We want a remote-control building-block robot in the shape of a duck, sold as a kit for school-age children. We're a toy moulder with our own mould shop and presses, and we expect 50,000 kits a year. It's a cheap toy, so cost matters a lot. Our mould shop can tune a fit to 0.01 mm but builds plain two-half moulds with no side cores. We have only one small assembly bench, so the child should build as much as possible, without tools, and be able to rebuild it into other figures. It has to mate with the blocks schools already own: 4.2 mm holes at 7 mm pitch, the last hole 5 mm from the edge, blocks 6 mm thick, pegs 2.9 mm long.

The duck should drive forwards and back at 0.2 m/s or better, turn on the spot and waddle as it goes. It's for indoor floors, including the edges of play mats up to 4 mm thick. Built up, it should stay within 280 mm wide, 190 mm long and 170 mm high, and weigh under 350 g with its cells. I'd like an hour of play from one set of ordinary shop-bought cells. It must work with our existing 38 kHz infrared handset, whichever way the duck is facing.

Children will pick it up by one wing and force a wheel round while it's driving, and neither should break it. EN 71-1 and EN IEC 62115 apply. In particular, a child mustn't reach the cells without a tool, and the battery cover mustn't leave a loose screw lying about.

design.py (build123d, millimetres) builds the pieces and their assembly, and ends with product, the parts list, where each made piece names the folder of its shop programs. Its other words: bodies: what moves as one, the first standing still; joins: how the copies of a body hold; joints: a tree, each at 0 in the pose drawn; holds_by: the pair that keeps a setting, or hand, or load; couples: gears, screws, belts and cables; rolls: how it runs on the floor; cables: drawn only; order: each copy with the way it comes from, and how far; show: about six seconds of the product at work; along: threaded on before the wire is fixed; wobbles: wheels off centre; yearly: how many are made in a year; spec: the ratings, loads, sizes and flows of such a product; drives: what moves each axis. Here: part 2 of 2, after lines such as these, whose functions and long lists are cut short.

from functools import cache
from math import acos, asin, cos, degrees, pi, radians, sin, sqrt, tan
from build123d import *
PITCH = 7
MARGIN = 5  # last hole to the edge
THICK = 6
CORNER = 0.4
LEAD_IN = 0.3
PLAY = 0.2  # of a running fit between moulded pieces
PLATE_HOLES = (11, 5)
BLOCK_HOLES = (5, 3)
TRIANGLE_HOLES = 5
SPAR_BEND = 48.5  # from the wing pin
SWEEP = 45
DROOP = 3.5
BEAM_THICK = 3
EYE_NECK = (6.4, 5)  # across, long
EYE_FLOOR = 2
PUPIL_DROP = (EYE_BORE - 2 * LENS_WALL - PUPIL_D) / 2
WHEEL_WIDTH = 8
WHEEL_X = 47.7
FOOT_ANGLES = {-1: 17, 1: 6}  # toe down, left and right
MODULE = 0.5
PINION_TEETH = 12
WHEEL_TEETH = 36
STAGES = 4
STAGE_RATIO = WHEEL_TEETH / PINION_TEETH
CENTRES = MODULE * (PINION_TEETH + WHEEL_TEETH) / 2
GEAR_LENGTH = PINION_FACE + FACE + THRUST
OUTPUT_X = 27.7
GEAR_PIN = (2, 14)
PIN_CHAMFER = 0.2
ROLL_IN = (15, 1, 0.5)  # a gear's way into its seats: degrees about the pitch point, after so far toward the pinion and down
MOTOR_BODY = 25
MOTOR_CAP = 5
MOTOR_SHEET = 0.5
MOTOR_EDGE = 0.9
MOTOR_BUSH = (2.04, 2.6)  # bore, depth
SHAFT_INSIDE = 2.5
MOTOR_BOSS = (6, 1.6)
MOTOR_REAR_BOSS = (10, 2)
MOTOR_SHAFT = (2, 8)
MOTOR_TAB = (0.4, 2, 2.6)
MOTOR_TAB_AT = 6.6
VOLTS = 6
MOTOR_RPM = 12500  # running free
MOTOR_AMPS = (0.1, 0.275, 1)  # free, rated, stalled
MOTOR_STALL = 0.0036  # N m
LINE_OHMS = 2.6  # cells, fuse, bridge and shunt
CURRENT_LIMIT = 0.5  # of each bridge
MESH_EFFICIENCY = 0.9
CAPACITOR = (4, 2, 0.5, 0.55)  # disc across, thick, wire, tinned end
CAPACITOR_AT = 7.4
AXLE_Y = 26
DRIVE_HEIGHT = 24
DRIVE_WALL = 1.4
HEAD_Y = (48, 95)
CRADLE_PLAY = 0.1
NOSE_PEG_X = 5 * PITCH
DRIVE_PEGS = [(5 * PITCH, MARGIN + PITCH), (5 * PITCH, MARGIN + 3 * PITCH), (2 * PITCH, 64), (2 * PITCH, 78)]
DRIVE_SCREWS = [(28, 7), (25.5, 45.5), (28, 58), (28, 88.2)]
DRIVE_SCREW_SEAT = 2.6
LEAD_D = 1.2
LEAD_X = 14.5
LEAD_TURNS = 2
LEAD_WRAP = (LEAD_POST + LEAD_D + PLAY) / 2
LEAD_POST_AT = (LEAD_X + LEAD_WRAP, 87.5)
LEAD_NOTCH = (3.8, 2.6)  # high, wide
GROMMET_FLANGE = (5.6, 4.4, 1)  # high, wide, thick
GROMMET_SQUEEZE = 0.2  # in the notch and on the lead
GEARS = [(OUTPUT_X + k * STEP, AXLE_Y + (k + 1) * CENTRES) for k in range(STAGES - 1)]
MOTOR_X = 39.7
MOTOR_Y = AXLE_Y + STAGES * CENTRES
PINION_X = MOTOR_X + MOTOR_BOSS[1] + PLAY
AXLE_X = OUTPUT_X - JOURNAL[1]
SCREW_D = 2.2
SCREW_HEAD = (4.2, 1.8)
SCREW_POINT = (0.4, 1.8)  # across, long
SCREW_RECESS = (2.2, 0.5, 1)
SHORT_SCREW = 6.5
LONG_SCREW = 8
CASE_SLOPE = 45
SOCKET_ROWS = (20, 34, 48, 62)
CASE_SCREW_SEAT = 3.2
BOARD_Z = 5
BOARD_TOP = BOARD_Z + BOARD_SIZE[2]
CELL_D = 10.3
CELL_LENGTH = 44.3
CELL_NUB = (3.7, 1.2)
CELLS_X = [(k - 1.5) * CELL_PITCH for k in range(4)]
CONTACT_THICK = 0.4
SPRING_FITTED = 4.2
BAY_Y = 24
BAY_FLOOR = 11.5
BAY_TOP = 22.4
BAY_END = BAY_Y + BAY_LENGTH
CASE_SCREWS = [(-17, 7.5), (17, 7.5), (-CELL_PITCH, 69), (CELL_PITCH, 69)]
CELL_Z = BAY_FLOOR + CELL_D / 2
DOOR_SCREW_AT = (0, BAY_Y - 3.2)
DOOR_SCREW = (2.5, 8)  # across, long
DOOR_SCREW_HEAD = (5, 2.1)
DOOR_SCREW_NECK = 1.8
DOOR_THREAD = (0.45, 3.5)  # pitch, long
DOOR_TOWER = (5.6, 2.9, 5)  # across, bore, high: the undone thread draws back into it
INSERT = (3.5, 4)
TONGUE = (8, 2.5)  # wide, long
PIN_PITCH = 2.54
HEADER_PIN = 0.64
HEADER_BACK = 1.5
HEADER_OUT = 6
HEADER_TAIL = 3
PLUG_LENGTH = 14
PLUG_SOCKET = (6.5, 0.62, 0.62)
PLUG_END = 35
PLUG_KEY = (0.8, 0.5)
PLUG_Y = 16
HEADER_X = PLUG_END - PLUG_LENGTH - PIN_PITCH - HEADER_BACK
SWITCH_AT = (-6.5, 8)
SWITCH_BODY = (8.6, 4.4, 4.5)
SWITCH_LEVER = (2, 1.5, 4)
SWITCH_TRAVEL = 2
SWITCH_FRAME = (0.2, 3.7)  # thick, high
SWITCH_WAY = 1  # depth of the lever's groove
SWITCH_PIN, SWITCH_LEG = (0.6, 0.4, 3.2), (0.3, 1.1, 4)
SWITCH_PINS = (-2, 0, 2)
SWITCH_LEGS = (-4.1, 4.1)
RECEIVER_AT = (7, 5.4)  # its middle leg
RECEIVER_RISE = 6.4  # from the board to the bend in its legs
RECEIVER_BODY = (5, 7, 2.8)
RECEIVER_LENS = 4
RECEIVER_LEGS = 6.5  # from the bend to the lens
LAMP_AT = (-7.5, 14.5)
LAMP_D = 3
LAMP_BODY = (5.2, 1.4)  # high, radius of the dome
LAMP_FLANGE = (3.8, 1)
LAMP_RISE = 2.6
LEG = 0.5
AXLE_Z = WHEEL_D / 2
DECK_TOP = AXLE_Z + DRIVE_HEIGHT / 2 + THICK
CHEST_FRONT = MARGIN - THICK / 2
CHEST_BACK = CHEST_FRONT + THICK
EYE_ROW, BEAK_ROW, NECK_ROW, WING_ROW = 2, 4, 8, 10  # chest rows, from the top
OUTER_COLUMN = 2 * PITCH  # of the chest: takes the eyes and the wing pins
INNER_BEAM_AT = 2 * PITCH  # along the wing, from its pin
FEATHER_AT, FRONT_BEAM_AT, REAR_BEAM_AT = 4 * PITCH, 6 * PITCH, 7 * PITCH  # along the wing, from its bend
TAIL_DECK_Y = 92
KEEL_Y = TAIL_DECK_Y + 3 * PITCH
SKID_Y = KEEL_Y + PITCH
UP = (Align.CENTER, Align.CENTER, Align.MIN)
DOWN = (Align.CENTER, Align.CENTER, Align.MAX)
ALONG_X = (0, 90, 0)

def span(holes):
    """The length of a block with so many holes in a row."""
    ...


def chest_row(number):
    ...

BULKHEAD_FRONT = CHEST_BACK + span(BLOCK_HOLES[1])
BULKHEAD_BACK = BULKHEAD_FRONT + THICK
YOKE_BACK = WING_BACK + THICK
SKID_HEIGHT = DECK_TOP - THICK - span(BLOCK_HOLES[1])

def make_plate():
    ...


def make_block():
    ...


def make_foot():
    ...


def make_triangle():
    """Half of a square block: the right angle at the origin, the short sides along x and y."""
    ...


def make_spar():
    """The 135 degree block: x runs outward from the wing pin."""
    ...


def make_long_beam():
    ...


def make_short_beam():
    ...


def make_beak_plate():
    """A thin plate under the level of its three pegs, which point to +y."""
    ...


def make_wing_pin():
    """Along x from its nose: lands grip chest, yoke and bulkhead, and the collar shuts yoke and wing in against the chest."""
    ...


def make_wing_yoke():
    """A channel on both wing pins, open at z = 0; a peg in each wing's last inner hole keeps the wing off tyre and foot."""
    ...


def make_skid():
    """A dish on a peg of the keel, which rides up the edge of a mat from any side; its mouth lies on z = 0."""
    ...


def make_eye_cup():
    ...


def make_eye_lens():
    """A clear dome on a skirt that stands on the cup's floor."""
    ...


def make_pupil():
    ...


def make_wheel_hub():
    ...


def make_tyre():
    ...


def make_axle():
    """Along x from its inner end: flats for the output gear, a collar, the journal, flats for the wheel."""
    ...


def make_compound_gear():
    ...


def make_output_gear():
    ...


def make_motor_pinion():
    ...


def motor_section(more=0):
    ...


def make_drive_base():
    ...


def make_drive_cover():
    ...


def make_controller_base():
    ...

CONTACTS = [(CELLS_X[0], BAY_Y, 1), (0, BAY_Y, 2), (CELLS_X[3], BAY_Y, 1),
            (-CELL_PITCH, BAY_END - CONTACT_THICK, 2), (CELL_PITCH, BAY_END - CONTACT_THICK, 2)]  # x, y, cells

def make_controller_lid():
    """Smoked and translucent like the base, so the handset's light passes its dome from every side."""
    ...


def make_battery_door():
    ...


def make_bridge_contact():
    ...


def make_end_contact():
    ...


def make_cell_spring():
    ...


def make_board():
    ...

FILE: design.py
# Bought parts


def make_motor():
    with BuildPart() as motor:
        extrude(motor_section(), MOTOR_CAP - MOTOR_BODY)
        fillet(motor.faces().sort_by(Axis.Z)[-1].edges(), MOTOR_EDGE)
        extrude(Plane.XY.offset(-MOTOR_BODY) * motor_section(-2 * MOTOR_SHEET), MOTOR_CAP)  # plastic end cap
        Cylinder(MOTOR_BOSS[0] / 2, MOTOR_BOSS[1], align=UP)
        Cylinder(MOTOR_BUSH[0] / 2, 2 * MOTOR_BUSH[1], mode=Mode.SUBTRACT)
        with Locations((0, 0, -MOTOR_BODY)):
            Cylinder(MOTOR_REAR_BOSS[0] / 2, MOTOR_REAR_BOSS[1], align=DOWN)
            with GridLocations(2 * MOTOR_TAB_AT, 0, 2, 1):
                Box(*MOTOR_TAB, align=DOWN)  # terminals
    return motor.part


def make_motor_shaft():
    with BuildPart() as shaft:
        with Locations((0, 0, -SHAFT_INSIDE)):
            Cylinder(MOTOR_SHAFT[0] / 2, MOTOR_SHAFT[1] + SHAFT_INSIDE, align=UP)
        chamfer(shaft.edges().group_by(Axis.Z)[-1], PIN_CHAMFER)
    return shaft.part


def make_capacitor():
    """A ceramic disc whose two legs reach the motor's terminals."""
    across, thick, wire, tinned = CAPACITOR
    with BuildPart() as capacitor:
        with Locations((0, -CAPACITOR_AT)):
            Cylinder(across / 2, thick)
        fillet(capacitor.edges().filter_by(GeomType.CIRCLE), thick / 3)
        for way in (-1, 1):
            with Locations((way * MOTOR_TAB_AT / 2, -CAPACITOR_AT)):
                Cylinder(wire / 2, MOTOR_TAB_AT, rotation=ALONG_X)
            with Locations((way * MOTOR_TAB_AT, -CAPACITOR_AT - wire)):
                Cylinder(tinned / 2, CAPACITOR_AT + wire - MOTOR_TAB[1] / 2, rotation=(-90, 0, 0), align=UP)
    return capacitor.part


def make_grommet():
    """Along z; the two shells squeeze it onto the twin lead."""
    neck = DRIVE_WALL + CRADLE_PLAY
    with BuildPart() as grommet:
        with BuildSketch():
            SlotOverall(*(size + GROMMET_SQUEEZE for size in LEAD_NOTCH), rotation=90)
        extrude(amount=neck / 2, both=True)
        with BuildSketch(Plane.XY.offset(neck / 2), Plane.XY.offset(-neck / 2 - GROMMET_FLANGE[2])):
            SlotOverall(*GROMMET_FLANGE[:2], rotation=90)
        extrude(amount=GROMMET_FLANGE[2])
        with BuildSketch():
            SlotOverall(2 * LEAD_D, LEAD_D, rotation=90)
        extrude(amount=neck / 2 + GROMMET_FLANGE[2], both=True, mode=Mode.SUBTRACT)
    return grommet.part


def make_gear_pin():
    with BuildPart() as pin:
        Cylinder(GEAR_PIN[0] / 2, GEAR_PIN[1], align=UP)
        chamfer(pin.edges().filter_by(GeomType.CIRCLE), PIN_CHAMFER)
    return pin.part


def tapping_screw(length):
    across, high = SCREW_HEAD
    with BuildPart() as screw:
        with BuildSketch(Plane.XZ):
            Polygon((0, -length), (SCREW_POINT[0] / 2, -length), (SCREW_D / 2, SCREW_POINT[1] - length), (SCREW_D / 2, 0), (across / 2, 0),
                    (across / 2, high / 2), (across / 3, high), (0, high), align=None)
        revolve(axis=Axis.Z)
        with Locations((0, 0, high)):  # cross recess
            with PolarLocations(0, 2, angular_range=180):
                Box(*SCREW_RECESS, align=DOWN, mode=Mode.SUBTRACT)
    return screw.part


def make_short_screw():
    return tapping_screw(SHORT_SCREW)


def make_long_screw():
    return tapping_screw(LONG_SCREW)


def make_door_screw():
    """A captive pan head screw: a plain neck, and a short thread at its tip."""
    (across, length), (head, high), neck = DOOR_SCREW, DOOR_SCREW_HEAD, DOOR_SCREW_NECK / 2
    r, shoulder = across / 2, DOOR_THREAD[1] - length
    with BuildPart() as screw:
        with BuildSketch(Plane.XZ):
            Polygon((0, -length), (r - LEAD_IN, -length), (r, LEAD_IN - length), (r, shoulder), (neck, shoulder), (neck, 0), (head / 2, 0),
                    (head / 2, high / 2), (head / 3, high), (0, high), align=None)
        revolve(axis=Axis.Z)
        with Locations((0, 0, high)):  # cross recess
            with PolarLocations(0, 2, angular_range=180):
                Box(*SCREW_RECESS, align=DOWN, mode=Mode.SUBTRACT)
    return screw.part


def make_insert():
    with BuildPart() as insert:
        Cylinder(INSERT[0] / 2, INSERT[1], align=DOWN)
        Cylinder(DOOR_SCREW[0] / 2, INSERT[1], align=DOWN, mode=Mode.SUBTRACT)
    return insert.part


def make_cell():
    with BuildPart() as cell:
        Cylinder(CELL_D / 2, CELL_LENGTH - CELL_NUB[1], align=UP)
        chamfer(cell.edges().filter_by(GeomType.CIRCLE), CORNER)
        Cylinder(CELL_NUB[0] / 2, CELL_LENGTH, align=UP)
    return cell.part


def make_header():
    """Angled: its pins go down into the board at x = 0, and point to +x."""
    level = PIN_PITCH / 2
    with BuildPart() as header:
        with Locations((HEADER_BACK + PIN_PITCH / 2, 0)):
            Box(PIN_PITCH, 2 * PIN_PITCH, PIN_PITCH, align=UP)
        for y in (-level, level):
            with Locations((0, y, level + HEADER_PIN / 2)):
                Box(HEADER_PIN, HEADER_PIN, HEADER_TAIL + level + HEADER_PIN / 2, align=DOWN)
            with Locations((0, y, level)):
                Box(HEADER_BACK + PIN_PITCH + HEADER_OUT, HEADER_PIN, HEADER_PIN, align=(Align.MIN, Align.CENTER, Align.CENTER))
    return header.part


def make_plug():
    """Its mouth lies at x = 0; a rib on top keys it."""
    start = (Align.MIN, Align.CENTER, Align.CENTER)
    with BuildPart() as plug:
        Box(PLUG_LENGTH, 2 * PIN_PITCH, PIN_PITCH, align=start)
        with Locations((0, 0, PIN_PITCH / 2)):
            Box(PLUG_LENGTH / 2, PLUG_KEY[0], 2 * PLUG_KEY[1], align=start)
        with GridLocations(0, PIN_PITCH, 1, 2):
            Box(*PLUG_SOCKET, align=start, mode=Mode.SUBTRACT)
    return plug.part


def make_receiver():
    """It stands on its legs with the lens toward -y, and is bent back by the case's slope, so that it looks straight up."""
    wide, high, thick = RECEIVER_BODY
    bend = Pos(0, 0, RECEIVER_RISE) * Rot(CASE_SLOPE - 90, 0, 0)
    with BuildPart() as receiver:
        with Locations(bend * Pos(0, -thick / 2, RECEIVER_LEGS)):
            Sphere(RECEIVER_LENS / 2)
        with Locations(bend * Pos(0, 0, RECEIVER_LEGS + wide / 2)):
            Box(wide + 2 * LEG, thick, high, align=DOWN)
        with GridLocations(PIN_PITCH, 0, 3, 1):
            with Locations(bend):
                Box(LEG, LEG, RECEIVER_LEGS, align=UP)
                Cylinder(LEG / 2, LEG, rotation=ALONG_X)
            with Locations((0, 0, RECEIVER_RISE)):
                Box(LEG, LEG, RECEIVER_RISE + HEADER_TAIL, align=DOWN)
    return receiver.part


def make_lamp():
    with BuildPart() as lamp:
        Cylinder(LAMP_D / 2, LAMP_BODY[0], align=UP)
        fillet(lamp.edges().sort_by(Axis.Z)[-1], LAMP_BODY[1])
        Cylinder(LAMP_FLANGE[0] / 2, LAMP_FLANGE[1], align=UP)
        with GridLocations(PIN_PITCH, 0, 2, 1):
            Box(LEG, LEG, LAMP_RISE + HEADER_TAIL, align=DOWN)
    return lamp.part


def make_switch():
    length, width, height = SWITCH_BODY
    with BuildPart() as switch:
        Box(length - 2 * SWITCH_FRAME[0], width - 2 * SWITCH_FRAME[0], height, align=UP)
        with Locations((0, 0, height)):
            Box(length, width, SWITCH_FRAME[1], align=DOWN)
            Box(SWITCH_LEVER[0] + SWITCH_TRAVEL, SWITCH_LEVER[1] + PLAY, SWITCH_WAY, align=DOWN, mode=Mode.SUBTRACT)
        with Locations(*[(x, 0) for x in SWITCH_PINS]):
            Box(*SWITCH_PIN, align=DOWN)
        with Locations(*[(x, 0, SWITCH_WAY) for x in SWITCH_LEGS]):
            Box(*SWITCH_LEG, align=DOWN)
    return switch.part


def make_switch_lever():
    sunk = SWITCH_WAY - CRADLE_PLAY / 2
    with BuildPart() as lever:
        with Locations((-SWITCH_TRAVEL / 2, 0, SWITCH_BODY[2] - sunk)):
            Box(*SWITCH_LEVER[:2], SWITCH_LEVER[2] + sunk, align=UP)
    return lever.part


# Places. Side -1 is the left one as seen from the front, and has the copies numbered first.

SIDES = (-1, 1)
SPINDLE = Rot(0, 90, 0) * Rot(0, 0, 90)  # a piece's z along a drive's x, its x toward the tail
FACING_FRONT = Rot(90, 0, 0)
FACING_BACK = Rot(-90, 0, 0)
CHEST = Location(Plane((0, MARGIN, chest_row(6)), x_dir=(0, 0, -1), z_dir=(0, -1, 0)))
HEAD_TOP = chest_row(1) + MARGIN
REST_SIDE = span(TRIANGLE_HOLES)  # the controller lies on two triangles
REST_MIDDLE = (0, BULKHEAD_BACK + REST_SIDE / 2, DECK_TOP + REST_SIDE / 2)
CONTROLLER = Pos(REST_MIDDLE) * Rot(-CASE_SLOPE, 0, 0) * Pos(0, -SOCKET_ROWS[2] - PITCH, 0)


def drive(side):
    """The left drive is the right one turned over."""
    return Pos(0, 0, AXLE_Z) * Rot(0, 90 - 90 * side, 0)


def shaft_angle(side, stage):
    """How far each shaft stands turned with its teeth in mesh: 0 is the axle, 4 the rotor."""
    if stage == 0:
        return side * FOOT_ANGLES[side]
    return (180 / PINION_TEETH - STAGE_RATIO * shaft_angle(side, stage - 1)) % 360


def on_shaft(side, stage, x):
    return drive(side) * Pos(x, AXLE_Y + stage * CENTRES, 0) * SPINDLE * Rot(0, 0, shaft_angle(side, stage))


def motor_place(side):
    return drive(side) * Pos(MOTOR_X, MOTOR_Y, 0) * Rot(0, 90, 0)


def foot_place(side):
    reach = side * (WHEEL_X + WHEEL_WIDTH / 2 + MARGIN)
    lying = Location(Plane((0, 0, -PITCH), x_dir=(0, 1, 0), z_dir=(0, 0, side)))
    return Pos(reach, AXLE_Y, AXLE_Z) * Rot(FOOT_ANGLES[side], 0, 0) * lying


def wing(side):
    """x runs outward along the spar from the wing pin; the left wing is the right one turned over."""
    return Pos(side * OUTER_COLUMN, CHEST_BACK + BEAM_THICK + MARGIN, chest_row(WING_ROW)) * Rot(0, 90 - side * (90 - DROOP), 0)


def wing_tip(side):
    return wing(side) * Pos(SPAR_BEND, 0, 0) * Rot(0, 0, SWEEP)


def eye(side):
    return Pos(side * OUTER_COLUMN, CHEST_FRONT - EYE_NECK[1], chest_row(EYE_ROW)) * FACING_FRONT


def header_place(side):
    return CONTROLLER * Pos(side * HEADER_X, PLUG_Y, BOARD_TOP) * Rot(0, 0, 90 - 90 * side)


def contact_place(x, y):
    return CONTROLLER * Pos(x, y + CONTACT_THICK, BAY_FLOOR) * FACING_FRONT


def spring_place(k):
    """At cell k's minus end, pointing along the cell: the cells lie head to tail."""
    y, way = (BAY_Y + CONTACT_THICK, FACING_BACK) if k % 2 else (BAY_END - CONTACT_THICK, FACING_FRONT)
    return CONTROLLER * Pos(CELLS_X[k], y, CELL_Z) * way


if __name__ == "__main__":
    plate, green, foot, triangle, spar = make_plate(), make_block(), make_foot(), make_triangle(), make_spar()
    long_beam, short_beam, beak, wing_pin = make_long_beam(), make_short_beam(), make_beak_plate(), make_wing_pin()
    eye_cup, eye_lens, pupil = make_eye_cup(), make_eye_lens(), make_pupil()
    hub, tyre, axle = make_wheel_hub(), make_tyre(), make_axle()
    drive_base, drive_cover, gear_pin = make_drive_base(), make_drive_cover(), make_gear_pin()
    output_gear, compound_gear, pinion = make_output_gear(), make_compound_gear(), make_motor_pinion()
    motor, motor_shaft, capacitor, grommet = make_motor(), make_motor_shaft(), make_capacitor(), make_grommet()
    short_screw, long_screw, header, plug = make_short_screw(), make_long_screw(), make_header(), make_plug()
    bridge, end_contact, spring, cell = make_bridge_contact(), make_end_contact(), make_cell_spring(), make_cell()
    deck_z, block_width = DECK_TOP - THICK / 2, span(BLOCK_HOLES[1])
    assembly = Compound(children=[
        Pos(0, span(PLATE_HOLES[1]) / 2, deck_z) * plate,  # Plate-1
        Pos(0, TAIL_DECK_Y, deck_z) * Rot(0, 0, 90) * plate,  # Plate-2
        CHEST * plate,  # Plate-3
        *[wing_tip(s) * Pos(FEATHER_AT, MARGIN + BEAM_THICK + block_width / 2, 0) * Rot(180, 0, 0) * green for s in SIDES],  # Block
        Pos(0, (CHEST_BACK + BULKHEAD_FRONT) / 2, chest_row(NECK_ROW)) * green,  # Block-3
        Pos(0, BULKHEAD_FRONT + THICK / 2, chest_row(NECK_ROW + 1)) * FACING_FRONT * green,  # Block-4
        Pos(0, KEEL_Y, SKID_HEIGHT + block_width / 2) * Rot(0, 0, -90) * FACING_BACK * green,  # Block-5
        Pos(0, SKID_Y, SKID_HEIGHT) * make_skid(),  # Skid-1
        *[Pos(s * PITCH, BULKHEAD_BACK, DECK_TOP) * SPINDLE * triangle for s in SIDES],  # Rest
        Pos(0, MARGIN, HEAD_TOP + BEAM_THICK + REST_SIDE / sqrt(2)) * FACING_FRONT * Rot(0, 0, -135) * triangle,  # Triangle-1
        *[wing(s) * spar for s in SIDES],  # Spar
        *[wing_tip(s) * Pos(FRONT_BEAM_AT, -MARGIN, 0) * FACING_FRONT * long_beam for s in SIDES],  # Long beam
        *[wing_tip(s) * Pos(REAR_BEAM_AT, MARGIN, 0) * FACING_BACK * long_beam for s in SIDES],  # Long beam
        Pos(0, -BEAM_THICK, AXLE_Z) * FACING_BACK * long_beam,  # Long beam-5
        *[wing(s) * Pos(INNER_BEAM_AT, -MARGIN, 0) * FACING_FRONT * short_beam for s in SIDES],  # Short beam
        *[wing(s) * Pos(INNER_BEAM_AT, MARGIN, 0) * FACING_BACK * short_beam for s in SIDES],  # Short beam
        *[Pos(s * NOSE_PEG_X, DRIVE_PEGS[1][1], AXLE_Z - DRIVE_HEIGHT / 2) * Rot(180, 0, 90) * short_beam for s in SIDES],  # Short beam
        Pos(0, MARGIN, HEAD_TOP + BEAM_THICK) * Rot(180, 0, 0) * short_beam,  # Short beam-7
        *[Pos(s * OUTER_COLUMN, CHEST_FRONT, chest_row(WING_ROW)) * Rot(0, 0, 90) * wing_pin for s in SIDES],  # Wing pin
        Pos(0, YOKE_BACK, chest_row(WING_ROW)) * FACING_FRONT * make_wing_yoke(),  # Wing yoke-1
        *[Pos(0, CHEST_FRONT, chest_row(BEAK_ROW + k)) * Rot(0, 180 * k, 0) * beak for k in (0, 1)],  # Beak plate
        *[eye(s) * eye_cup for s in SIDES],  # Eye cup
        *[eye(s) * Pos(0, 0, EYE_FLOOR) * eye_lens for s in SIDES],  # Eye lens
        *[eye(s) * Pos(0, -PUPIL_DROP, EYE_FLOOR) * pupil for s in SIDES],  # Pupil
        *[drive(s) * drive_base for s in SIDES],  # Drive base
        *[drive(s) * drive_cover for s in SIDES],  # Drive cover
        *[drive(s) * Pos(x, y, DRIVE_SCREW_SEAT) * short_screw for s in SIDES for x, y in DRIVE_SCREWS],  # Short screw
        *[motor_place(s) * motor for s in SIDES],  # Motor
        *[on_shaft(s, STAGES, MOTOR_X) * motor_shaft for s in SIDES],  # Motor shaft
        *[on_shaft(s, STAGES, PINION_X) * pinion for s in SIDES],  # Motor pinion
        *[motor_place(s) * Pos(0, 0, -MOTOR_BODY - MOTOR_TAB[2] / 2) * capacitor for s in SIDES],  # Capacitor
        *[drive(s) * Pos(LEAD_X, HEAD_Y[1] - DRIVE_WALL / 2, 0) * FACING_FRONT * grommet for s in SIDES],  # Grommet
        *[on_shaft(s, k + 1, x) * compound_gear for s in SIDES for k, (x, y) in enumerate(GEARS)],  # Compound gear
        *[drive(s) * Pos(x + (GEAR_LENGTH - GEAR_PIN[1]) / 2, y, 0) * SPINDLE * gear_pin for s in SIDES for x, y in GEARS],  # Gear pin
        *[on_shaft(s, 0, OUTPUT_X) * output_gear for s in SIDES],  # Output gear
        *[drive(s) * Pos(AXLE_X, AXLE_Y, 0) * Rot(shaft_angle(s, 0), 0, 0) * axle for s in SIDES],  # Axle
        *[on_shaft(s, 0, WHEEL_X) * hub for s in SIDES],  # Wheel hub
        *[on_shaft(s, 0, WHEEL_X) * tyre for s in SIDES],  # Tyre
        *[foot_place(s) * foot for s in SIDES],  # Foot
        CONTROLLER * make_controller_base(),  # Controller base-1
        CONTROLLER * make_controller_lid(),  # Controller lid-1
        CONTROLLER * Pos(0, 0, BOARD_Z) * make_board(),  # Board-1
        CONTROLLER * Pos(0, 0, BAY_TOP) * make_battery_door(),  # Battery door-1
        *[CONTROLLER * Pos(x, y, CASE_SCREW_SEAT) * Rot(180, 0, 0) * long_screw for x, y in CASE_SCREWS],  # Long screw
        CONTROLLER * Pos(*DOOR_SCREW_AT, BAY_TOP) * make_insert(),  # Insert-1
        CONTROLLER * Pos(*DOOR_SCREW_AT, BAY_TOP + DOOR_TOWER[2]) * make_door_screw(),  # Door screw-1
        *[contact_place(x, y) * end_contact for x, y, cells in CONTACTS if cells == 1],  # End contact
        *[contact_place(x, y) * bridge for x, y, cells in CONTACTS if cells == 2],  # Bridge contact
        *[spring_place(k) * spring for k in range(4)],  # Cell spring
        *[spring_place(k) * Pos(0, 0, SPRING_FITTED) * cell for k in range(4)],  # Cell
        *[header_place(s) * header for s in SIDES],  # Header
        *[header_place(s) * Pos(HEADER_BACK + PIN_PITCH, 0, PIN_PITCH / 2) * plug for s in SIDES],  # Plug
        CONTROLLER * Pos(*RECEIVER_AT, BOARD_TOP) * make_receiver(),  # Receiver-1
        CONTROLLER * Pos(*LAMP_AT, BOARD_TOP + LAMP_RISE) * make_lamp(),  # Lamp-1
        CONTROLLER * Pos(*SWITCH_AT, BOARD_TOP) * make_switch(),  # Switch-1
        CONTROLLER * Pos(*SWITCH_AT, BOARD_TOP) * make_switch_lever(),  # Switch lever-1
    ])


def made(name, material, finish, **more):
    return {name: {"folder": name.lower().replace(" ", "_"), "material": material, "finish": finish, **more}}


GREY, GREEN, WHITE, BLACK, SMOKE = "#747c84 plastic", "#12ad48 plastic", "#f1f1f4 plastic", "#2b2b2e plastic", "#655d58 translucent plastic"
ACETAL = "acetal (POM)"
MOTOR_NAME = "small brushed DC motor 130, 6 V, 12500 rpm, knurled shaft 2 x 8"
SWITCH_NAME = "slide switch SPDT, 8.6 x 4.4, 2 mm travel, lever 4"

PIECES = {
    **made("Plate", "ABS", GREY),
    **made("Block", "ABS", GREEN),
    **made("Foot", "ABS", "#0a8fd6 plastic"),
    **made("Triangle", "ABS", "#dc0f87 plastic"),
    **made("Rest", "ABS", GREEN, folder="triangle"),
    **made("Spar", "ABS", "#fbb817 plastic"),
    **made("Long beam", "ABS", WHITE),
    **made("Short beam", "ABS", WHITE),
    **made("Beak plate", "ABS", GREEN),
    **made("Wing pin", "ABS", "#4a4c52 plastic"),
    **made("Wing yoke", "ABS", GREEN),
    **made("Skid", ACETAL, WHITE),
    **made("Eye cup", "ABS", WHITE),
    **made("Eye lens", "ABS", "clear"),
    **made("Pupil", "PET", "black plastic"),
    **made("Wheel hub", "ABS", BLACK),
    **made("Tyre", "TPE", "black rubber"),
    **made("Axle", ACETAL, WHITE),
    **made("Output gear", ACETAL, WHITE),
    **made("Compound gear", ACETAL, WHITE),
    **made("Motor pinion", ACETAL, WHITE),
    **made("Drive base", "ABS", BLACK),
    **made("Drive cover", "ABS", BLACK),
    **made("Controller base", "ABS", SMOKE),
    **made("Controller lid", "ABS", SMOKE),
    **made("Battery door", "ABS", SMOKE),
    **made("Board", "FR4", "green"),
    **made("Bridge contact", "steel DC01", "nickel"),
    **made("End contact", "steel DC01", "nickel"),
    **made("Cell spring", "spring steel", "nickel"),
    "Motor": {"bought": MOTOR_NAME, "material": "steel", "finish": "zinc steel", "grams": 16.6},
    "Motor shaft": {"bought": MOTOR_NAME, "material": "steel", "finish": "steel", "grams": 0.27},
    "Capacitor": {"bought": "ceramic disc capacitor 100 nF 50 V", "material": "ceramic", "finish": "#c9822b plastic", "grams": 0.15},
    "Grommet": {"bought": "soft rubber grommet for a twin lead 2 x 1.2, wall 1.4", "material": "rubber", "finish": "black rubber", "grams": 0.06},
    "Gear pin": {"bought": "ISO2338 2x14"},
    "Short screw": {"bought": "TAPPING 2.2x6.5"},
    "Long screw": {"bought": "TAPPING 2.2x8"},
    "Door screw": {"bought": "captive pan head screw M2.5 x 8, cross recess, neck 1.8, thread 3.5 long", "material": "steel", "finish": "zinc steel", "grams": 0.45,
                   "threads": [{"male": True, "d": DOOR_SCREW[0], "pitch": DOOR_THREAD[0], "from": [0, 0, DOOR_THREAD[1] - DOOR_SCREW[1]], "to": [0, 0, -DOOR_SCREW[1]]}]},
    "Insert": {"bought": "INSERT M2.5x4"},
    "Cell": {"bought": "CELL AAA", "grams": 11.5},
    "Header": {"bought": "pin header 1x2, 2.54 mm pitch, angled, 3 A", "material": "brass", "finish": "black plastic", "grams": 0.15},
    "Plug": {"bought": "keyed crimp plug 1x2, 2.54 mm pitch, 3 A", "material": "PA6", "finish": "black plastic", "grams": 0.3},
    "Receiver": {"bought": "infrared receiver TSOP38238, 38 kHz, 3.3 V", "material": "epoxy", "finish": "black plastic", "grams": 0.3},
    "Lamp": {"bought": "LED 3 mm, red, 2 V 20 mA", "material": "epoxy", "finish": "red plastic", "grams": 0.15},
    "Switch": {"bought": SWITCH_NAME, "material": "zinc steel", "finish": "zinc steel", "grams": 0.37},
    "Switch lever": {"bought": SWITCH_NAME, "material": "pom", "finish": "black plastic", "grams": 0.04},
}

NAMES = {-1: "left", 1: "right"}
ABOVE, BELOW, FRONT, BEHIND = [0, 0, 1], [0, 0, -1], [0, -1, 0], [0, 1, 0]


def point(place, *xyz):
    return [round(v, 3) for v in (place * Pos(*xyz)).position]


def heading(place, *xyz):
    return [round(v, 5) for v in (place * Pos(*xyz)).position - place.position]


def put(copies, way=None, travel=10):
    step = {"put": [copies] if isinstance(copies, str) else copies}
    return {**step, "from": way, "travel": travel} if way else step


def copies(name, numbers):
    return [f"{name}-{n}" for n in numbers]


def rolled_in(side, stage, group):
    """A gear is lowered beside the pinion that drives it, pushed into mesh, and rolled down that pinion into its seats."""
    place, (angle, across, down) = drive(side), ROLL_IN
    pitch_point = point(place, OUTPUT_X, AXLE_Y + stage * CENTRES + MODULE * WHEEL_TEETH / 2, 0)
    return {"put": [group], "turn": {"at": pitch_point, "axis": heading(place, -1, 0, 0), "angle": angle},
            "path": [heading(place, 0, -across, down), heading(place, 0, 0, DRIVE_HEIGHT)]}

def side_of_robot(side):
    """Bodies, joins, joints, couples and building groups of one drive, wheel, wing and eye."""
    name, n = NAMES[side], 1 if side < 0 else 2
    own = lambda piece, later=0: f"{piece}-{n + later}"
    train, screws = range(3 * n - 2, 3 * n + 1), copies("Short screw", range(4 * n - 3, 4 * n + 1))
    gears, pins, outward, opening = copies("Compound gear", train), copies("Gear pin", train), [side, 0, 0], [0, 0, side]
    shafts = [f"{name} wheel", *(f"{name} gear {k}" for k in (3, 2, 1)), f"{name} rotor"]
    turning = [[own(p) for p in ("Output gear", "Axle", "Wheel hub", "Tyre", "Foot")], *([g] for g in gears), [own("Motor shaft"), own("Motor pinion")]]
    meshing = [own("Output gear"), *gears, own("Motor pinion")]
    seats = [OUTPUT_X, *(x for x, y in GEARS), PINION_X]
    pressed = [
        (own("Output gear"), own("Axle")), (own("Wheel hub"), own("Axle")), (own("Tyre"), own("Wheel hub")), (own("Foot"), own("Wheel hub")),
        (own("Motor pinion"), own("Motor shaft")), (own("Drive base"), "Long beam-5"),
        *((own("Drive cover" if side > 0 else "Drive base"), deck) for deck in ("Plate-1", "Plate-2")),
        (own("Drive base" if side > 0 else "Drive cover"), own("Short beam", 4)),
        *((own("Spar"), own(p, later)) for p in ("Long beam", "Short beam") for later in (0, 2)), (own("Block"), own("Long beam", 2)),
        *((own("Wing pin"), p) for p in ("Plate-3", "Block-4", "Wing yoke-1")), ("Wing yoke-1", own("Short beam", 2)),
        *((own("Rest"), p) for p in ("Plate-2", "Block-4", "Controller base-1")),
        (own("Eye cup"), "Plate-3"), (own("Beak plate"), "Plate-3"), (own("Plug"), own("Header")),
    ]
    # Pegs are push fits that a hand takes apart, the tyre is stretched on, and the plug holds by its contact springs
    joins = [[a, b, "press"] for a, b in pressed] + [[own("Eye lens"), own("Eye cup"), "weld"], [own("Capacitor"), own("Motor"), "solder"]]
    joins += [[own("Header"), "Board-1", "solder"], [own("End contact"), "Board-1", "solder"]]
    groups = [
        {"group": f"{name} motor", "steps": [put([own("Motor"), own("Motor shaft")]), put(own("Motor pinion"), outward), put(own("Capacitor"), [-side, 0, 0])]},
        {"group": f"{name} axle", "steps": [put(own("Output gear")), put(own("Axle"), outward, 20)]},
        *({"group": shaft, "steps": [put(gear), put(pin, outward, 15)]} for shaft, gear, pin in zip(shafts[1:], gears, pins)),
        {"group": f"{name} drive", "steps": [  # shaft by shaft into the open base, from the motor to the axle
            put(own("Drive base")), put(f"@{name} motor", opening, 25), *(rolled_in(side, k, f"@{shafts[k]}") for k in (3, 2, 1)), rolled_in(side, 0, f"@{name} axle"),
            put(own("Grommet"), opening), put(own("Drive cover"), opening, 20), put(screws, opening, 22)]},
        {"group": f"{name} wheel", "steps": [put(own("Wheel hub")), put(own("Tyre"), outward, 12)]},
        {"group": f"{name} wing", "steps": [
            put(own("Spar")), put(own("Short beam"), FRONT), put(own("Short beam", 2), BEHIND), put(own("Long beam"), heading(wing_tip(side), 0, -1, 0)),
            put(own("Long beam", 2), heading(wing_tip(side), 0, 1, 0)), put(own("Block"), heading(wing_tip(side), 0, 1, 0))]},
        {"group": f"{name} eye", "steps": [put(own("Eye cup")), put(own("Pupil"), FRONT), put(own("Eye lens"), FRONT)]},
    ]
    return {
        "bodies": [*zip(shafts, turning), (f"{name} pupil", [own("Pupil")])], "joins": joins, "groups": groups,
        "joints": [{"name": shaft, "type": "hinge", "on": "frame", "moves": shaft, "at": point(on_shaft(side, k, x), 0, 0, 0), "axis": [1, 0, 0]}
                   for k, (shaft, x) in enumerate(zip(shafts, seats))]
        # The pupil has no pivot: it lies loose under the lens, and rolls round the eye's axis
        + [{"name": f"{name} pupil", "type": "hinge", "on": "frame", "moves": f"{name} pupil", "at": point(eye(side), 0, 0, EYE_FLOOR), "axis": FRONT, "slack": True}],
        "couples": [{"follows": shafts[k + 1], "drive": shafts[k], "ratio": -STAGE_RATIO, "between": [meshing[k + 1], meshing[k]]} for k in range(STAGES)],
        "drives": [{"joint": shafts[0], "by": [own("Motor"), own("Motor shaft")], "rated": wheel_torque(MOTOR_AMPS[1]),
                    "peak": wheel_torque(CURRENT_LIMIT), "speed": wheel_speed(MOTOR_AMPS[1]), "brake": False}],
    }


def both(key):
    return [item for side in SIDES for item in side_of_robot(side)[key]]


# The free loop of each twin lead, from behind the drive up to its plug: x, y, z, and how the pair lies there
LOOPS = {
    -1: [(-25, 108, 21, 0), (-52, 104, 31, 10), (-73.5, 88, 47, 40), (-75.5, 76, 55.5, 50), (-72, 62, 65, 50), (-63.5, 48, 75, 30), (-50, 38, 85.3, 10)],
    1: [(21, 107, 22, 0), (29, 105, 33, 40), (33, 92, 46.5, 70), (40, 78, 64.7, 80), (45.2, 64, 81.3, 80), (49.5, 53, 92.5, 50), (48.5, 42, 96.5, 0)],
}


def lead(side, core):
    """One core of a twin lead, 26 AWG: core 1 is the black one and lies on top, core -1 the red one."""
    terminal, rise, steps = MOTOR_X - MOTOR_BODY - MOTOR_TAB[2] / 2, 2 * LEAD_D + PLAY, 8 * LEAD_TURNS
    way = [([side * terminal, MOTOR_Y + MOTOR_TAB[1] / 2, AXLE_Z + core * MOTOR_TAB_AT], BEHIND)]
    for k in range(steps + 1):  # wound up the base's post to where the shells meet
        on_post = drive(side) * Pos(*LEAD_POST_AT, rise * LEAD_TURNS * (k / steps - 1)) * Rot(0, 0, -360 * LEAD_TURNS * k / steps)
        way += [(point(on_post, -LEAD_WRAP, 0, side * core * LEAD_D / 2), heading(on_post, 0, 1, rise / (2 * pi * LEAD_WRAP) if 0 < k < steps else 0))]
    way += [([side * LEAD_X, y, AXLE_Z + core * LEAD_D / 2], BEHIND) for y in (HEAD_Y[1] - DRIVE_WALL - GROMMET_FLANGE[2], HEAD_Y[1] + DRIVE_WALL)]
    loop = [Vector(x - side * core * LEAD_D / 2 * sin(radians(roll)), y, z + core * LEAD_D / 2 * cos(radians(roll))) for x, y, z, roll in LOOPS[side]]
    end = point(CONTROLLER, side * PLUG_END, PLUG_Y - core * PIN_PITCH / 2, BOARD_TOP + PIN_PITCH / 2)
    chain = [Vector(*way[-1][0]), *loop, Vector(*end)]
    way += [([round(v, 2) for v in b], [round(v, 3) for v in ((c - b).normalized() + (b - a).normalized()).normalized()]) for a, b, c in zip(chain, chain[1:], chain[2:])]
    way += [(end, [-side, 0, 0])]
    return {"d": LEAD_D, "finish": "black plastic" if core > 0 else "#b3262c plastic", "through": [["frame", at, direction] for at, direction in way]}


def wheel_torque(amps):
    free, _, stalled = MOTOR_AMPS
    return round(MOTOR_STALL * (amps - free) / (stalled - free) * RATIO * MESH_EFFICIENCY**STAGES, 3)


def wheel_speed(amps):
    """Degrees a second, after the drop in winding and line."""
    free, _, stalled = MOTOR_AMPS
    winding = VOLTS / stalled
    return round(MOTOR_RPM * 360 / 60 * (VOLTS - amps * (winding + LINE_OHMS)) / (VOLTS - free * winding) / RATIO)


RATIO = STAGE_RATIO**STAGES
LID_SIDE, BASE_SIDE = heading(CONTROLLER, 0, 0, 1), heading(CONTROLLER, 0, 0, -1)
DOWNHILL, UPHILL = heading(CONTROLLER, 0, 1, 0), heading(CONTROLLER, 0, -1, 0)
SPRUNG = ["Bridge contact-2", "Bridge contact-1", "Bridge contact-3", "End contact-2"]  # the plate of each cell's spring

product = {
    "name": "Building block robot duck",
    "yearly": 50000,
    "pieces": PIECES,
    "bodies": {"frame": ["Plate-1"], **dict(both("bodies")), "switch": ["Switch lever-1"]},
    "joins": [
        *both("joins"),
        *([a, b, "press"] for a, b in [("Plate-3", "Plate-1"), ("Block-3", "Plate-3"), ("Block-3", "Block-4"), ("Block-5", "Plate-2"),
                                       ("Skid-1", "Block-5"), ("Short beam-7", "Plate-3"), ("Triangle-1", "Short beam-7"), ("Insert-1", "Controller lid-1")]),
        *([plate, "Controller lid-1", "press"] for plate in copies("Bridge contact", (1, 2, 3))),
        *([f"Cell spring-{k + 1}", plate, "solder"] for k, plate in enumerate(SPRUNG)),
        *([part, "Board-1", "solder"] for part in ("Switch-1", "Receiver-1", "Lamp-1")),
    ],
    "joints": [
        *both("joints"),
        {"name": "power", "type": "slide", "on": "frame", "moves": "switch", "at": point(CONTROLLER, *SWITCH_AT, BOARD_TOP + SWITCH_BODY[2]),
         "axis": [1, 0, 0], "range": [0, SWITCH_TRAVEL], "holds_by": ["Switch-1", "Switch lever-1"]},
    ],
    "couples": both("couples"),
    "drives": both("drives"),
    # The tyres run true; each foot is pegged off centre in its wheel, reaches 3 past the tread and makes the duck waddle
    "rolls": {"along": FRONT, "wheels": [["left wheel", "Tyre-1", "Foot-1"], ["right wheel", "Tyre-2", "Foot-2"]], "wobbles": True},
    # Cells, 6 V: four AAA in series, through the end contacts, fuse F1, polarity guard Q1 and MOSFET Q2, by which the slide switch cuts every rail.
    # Motor rail, 6 V, 0.55 A at rated load, 1 A with both wheels held: DRV8847, which shunts R3 and R4 limit to 0.5 A a bridge;
    # headers J3 and J4, one twin lead to each motor.
    # Logic rail, 3.3 V, 10 mA, from regulator U1: microcontroller U2, infrared receiver U4 and lamp D1, all on the board.
    # There are no brakes, encoders or stop button: the bridges open when the signal ends, so the gearing stops the duck and a pushed wheel turns freely.
    # The handset and the microcontroller's firmware are left out
    "cables": [lead(side, core) for side in SIDES for core in (1, -1)],
    "order": [
        *both("groups"),
        *({"group": f"contact {k + 1}", "steps": [put(plate), put(f"Cell spring-{k + 1}", DOWNHILL if k % 2 else UPHILL)]} for k, plate in enumerate(SPRUNG)),
        {"group": "board", "steps": [put("Board-1"), put(["Header-1", "Header-2", "Receiver-1", "Lamp-1"], LID_SIDE), put(["Switch-1", "Switch lever-1"], LID_SIDE)]},
        {"group": "controller", "steps": [
            put("Controller lid-1"), put("Insert-1", LID_SIDE), put("End contact-1", LID_SIDE, 22), *(put(f"@contact {k}", LID_SIDE, 22) for k in (1, 2, 3, 4)),
            put("@board", BASE_SIDE, 15), put("Controller base-1", BASE_SIDE, 15), put(copies("Long screw", (1, 2, 3, 4)), BASE_SIDE, 15),
            put(copies("Cell", (1, 2, 3, 4)), LID_SIDE, 15),
            {"put": ["Battery door-1"], "path": [heading(CONTROLLER, 0, -TONGUE[1], 0), heading(CONTROLLER, 0, 0, 10)]}, put("Door screw-1", LID_SIDE)]},
        {"group": "wings", "steps": [put("Wing yoke-1"), put("@left wing", FRONT), put("@right wing", FRONT), put(copies("Wing pin", (1, 2)), BEHIND, 35)]},
        {"group": "body", "steps": [
            put("Plate-3"), put("@wings", BEHIND), put("Block-3", BEHIND), put("Block-4", BEHIND), put(copies("Rest", (1, 2)), BEHIND)]},
        put("Plate-1"), put("@left drive", BELOW), put("@right drive", BELOW), put("Long beam-5", FRONT), put("Plate-2", ABOVE),
        put(copies("Short beam", (5, 6)), BELOW), put("Block-5", BELOW, 30), put("Skid-1", BELOW),
        put("@left wheel", [-1, 0, 0], 18), put("@right wheel", [1, 0, 0], 18), put("Foot-1", [-1, 0, 0]), put("Foot-2", [1, 0, 0]),
        put("@body", ABOVE, 15), put("Beak plate-2", FRONT), put("Beak plate-1", FRONT), put("@left eye", FRONT), put("@right eye", FRONT),
        put("Short beam-7", ABOVE), put("Triangle-1", ABOVE), put("@controller", LID_SIDE, 20), put("Plug-1", [-1, 0, 0]), put("Plug-2", [1, 0, 0]),
    ],
    "show": [
        {"move": {"roll": 260}, "seconds": 2.5},
        {"move": {"roll": -65}, "seconds": 2.5},
        {"move": {"roll": 0}, "seconds": 1},
    ],
    "spec": {"grams": 300, "volts": VOLTS, "watts": 3.3, "run_hours": 1},
}
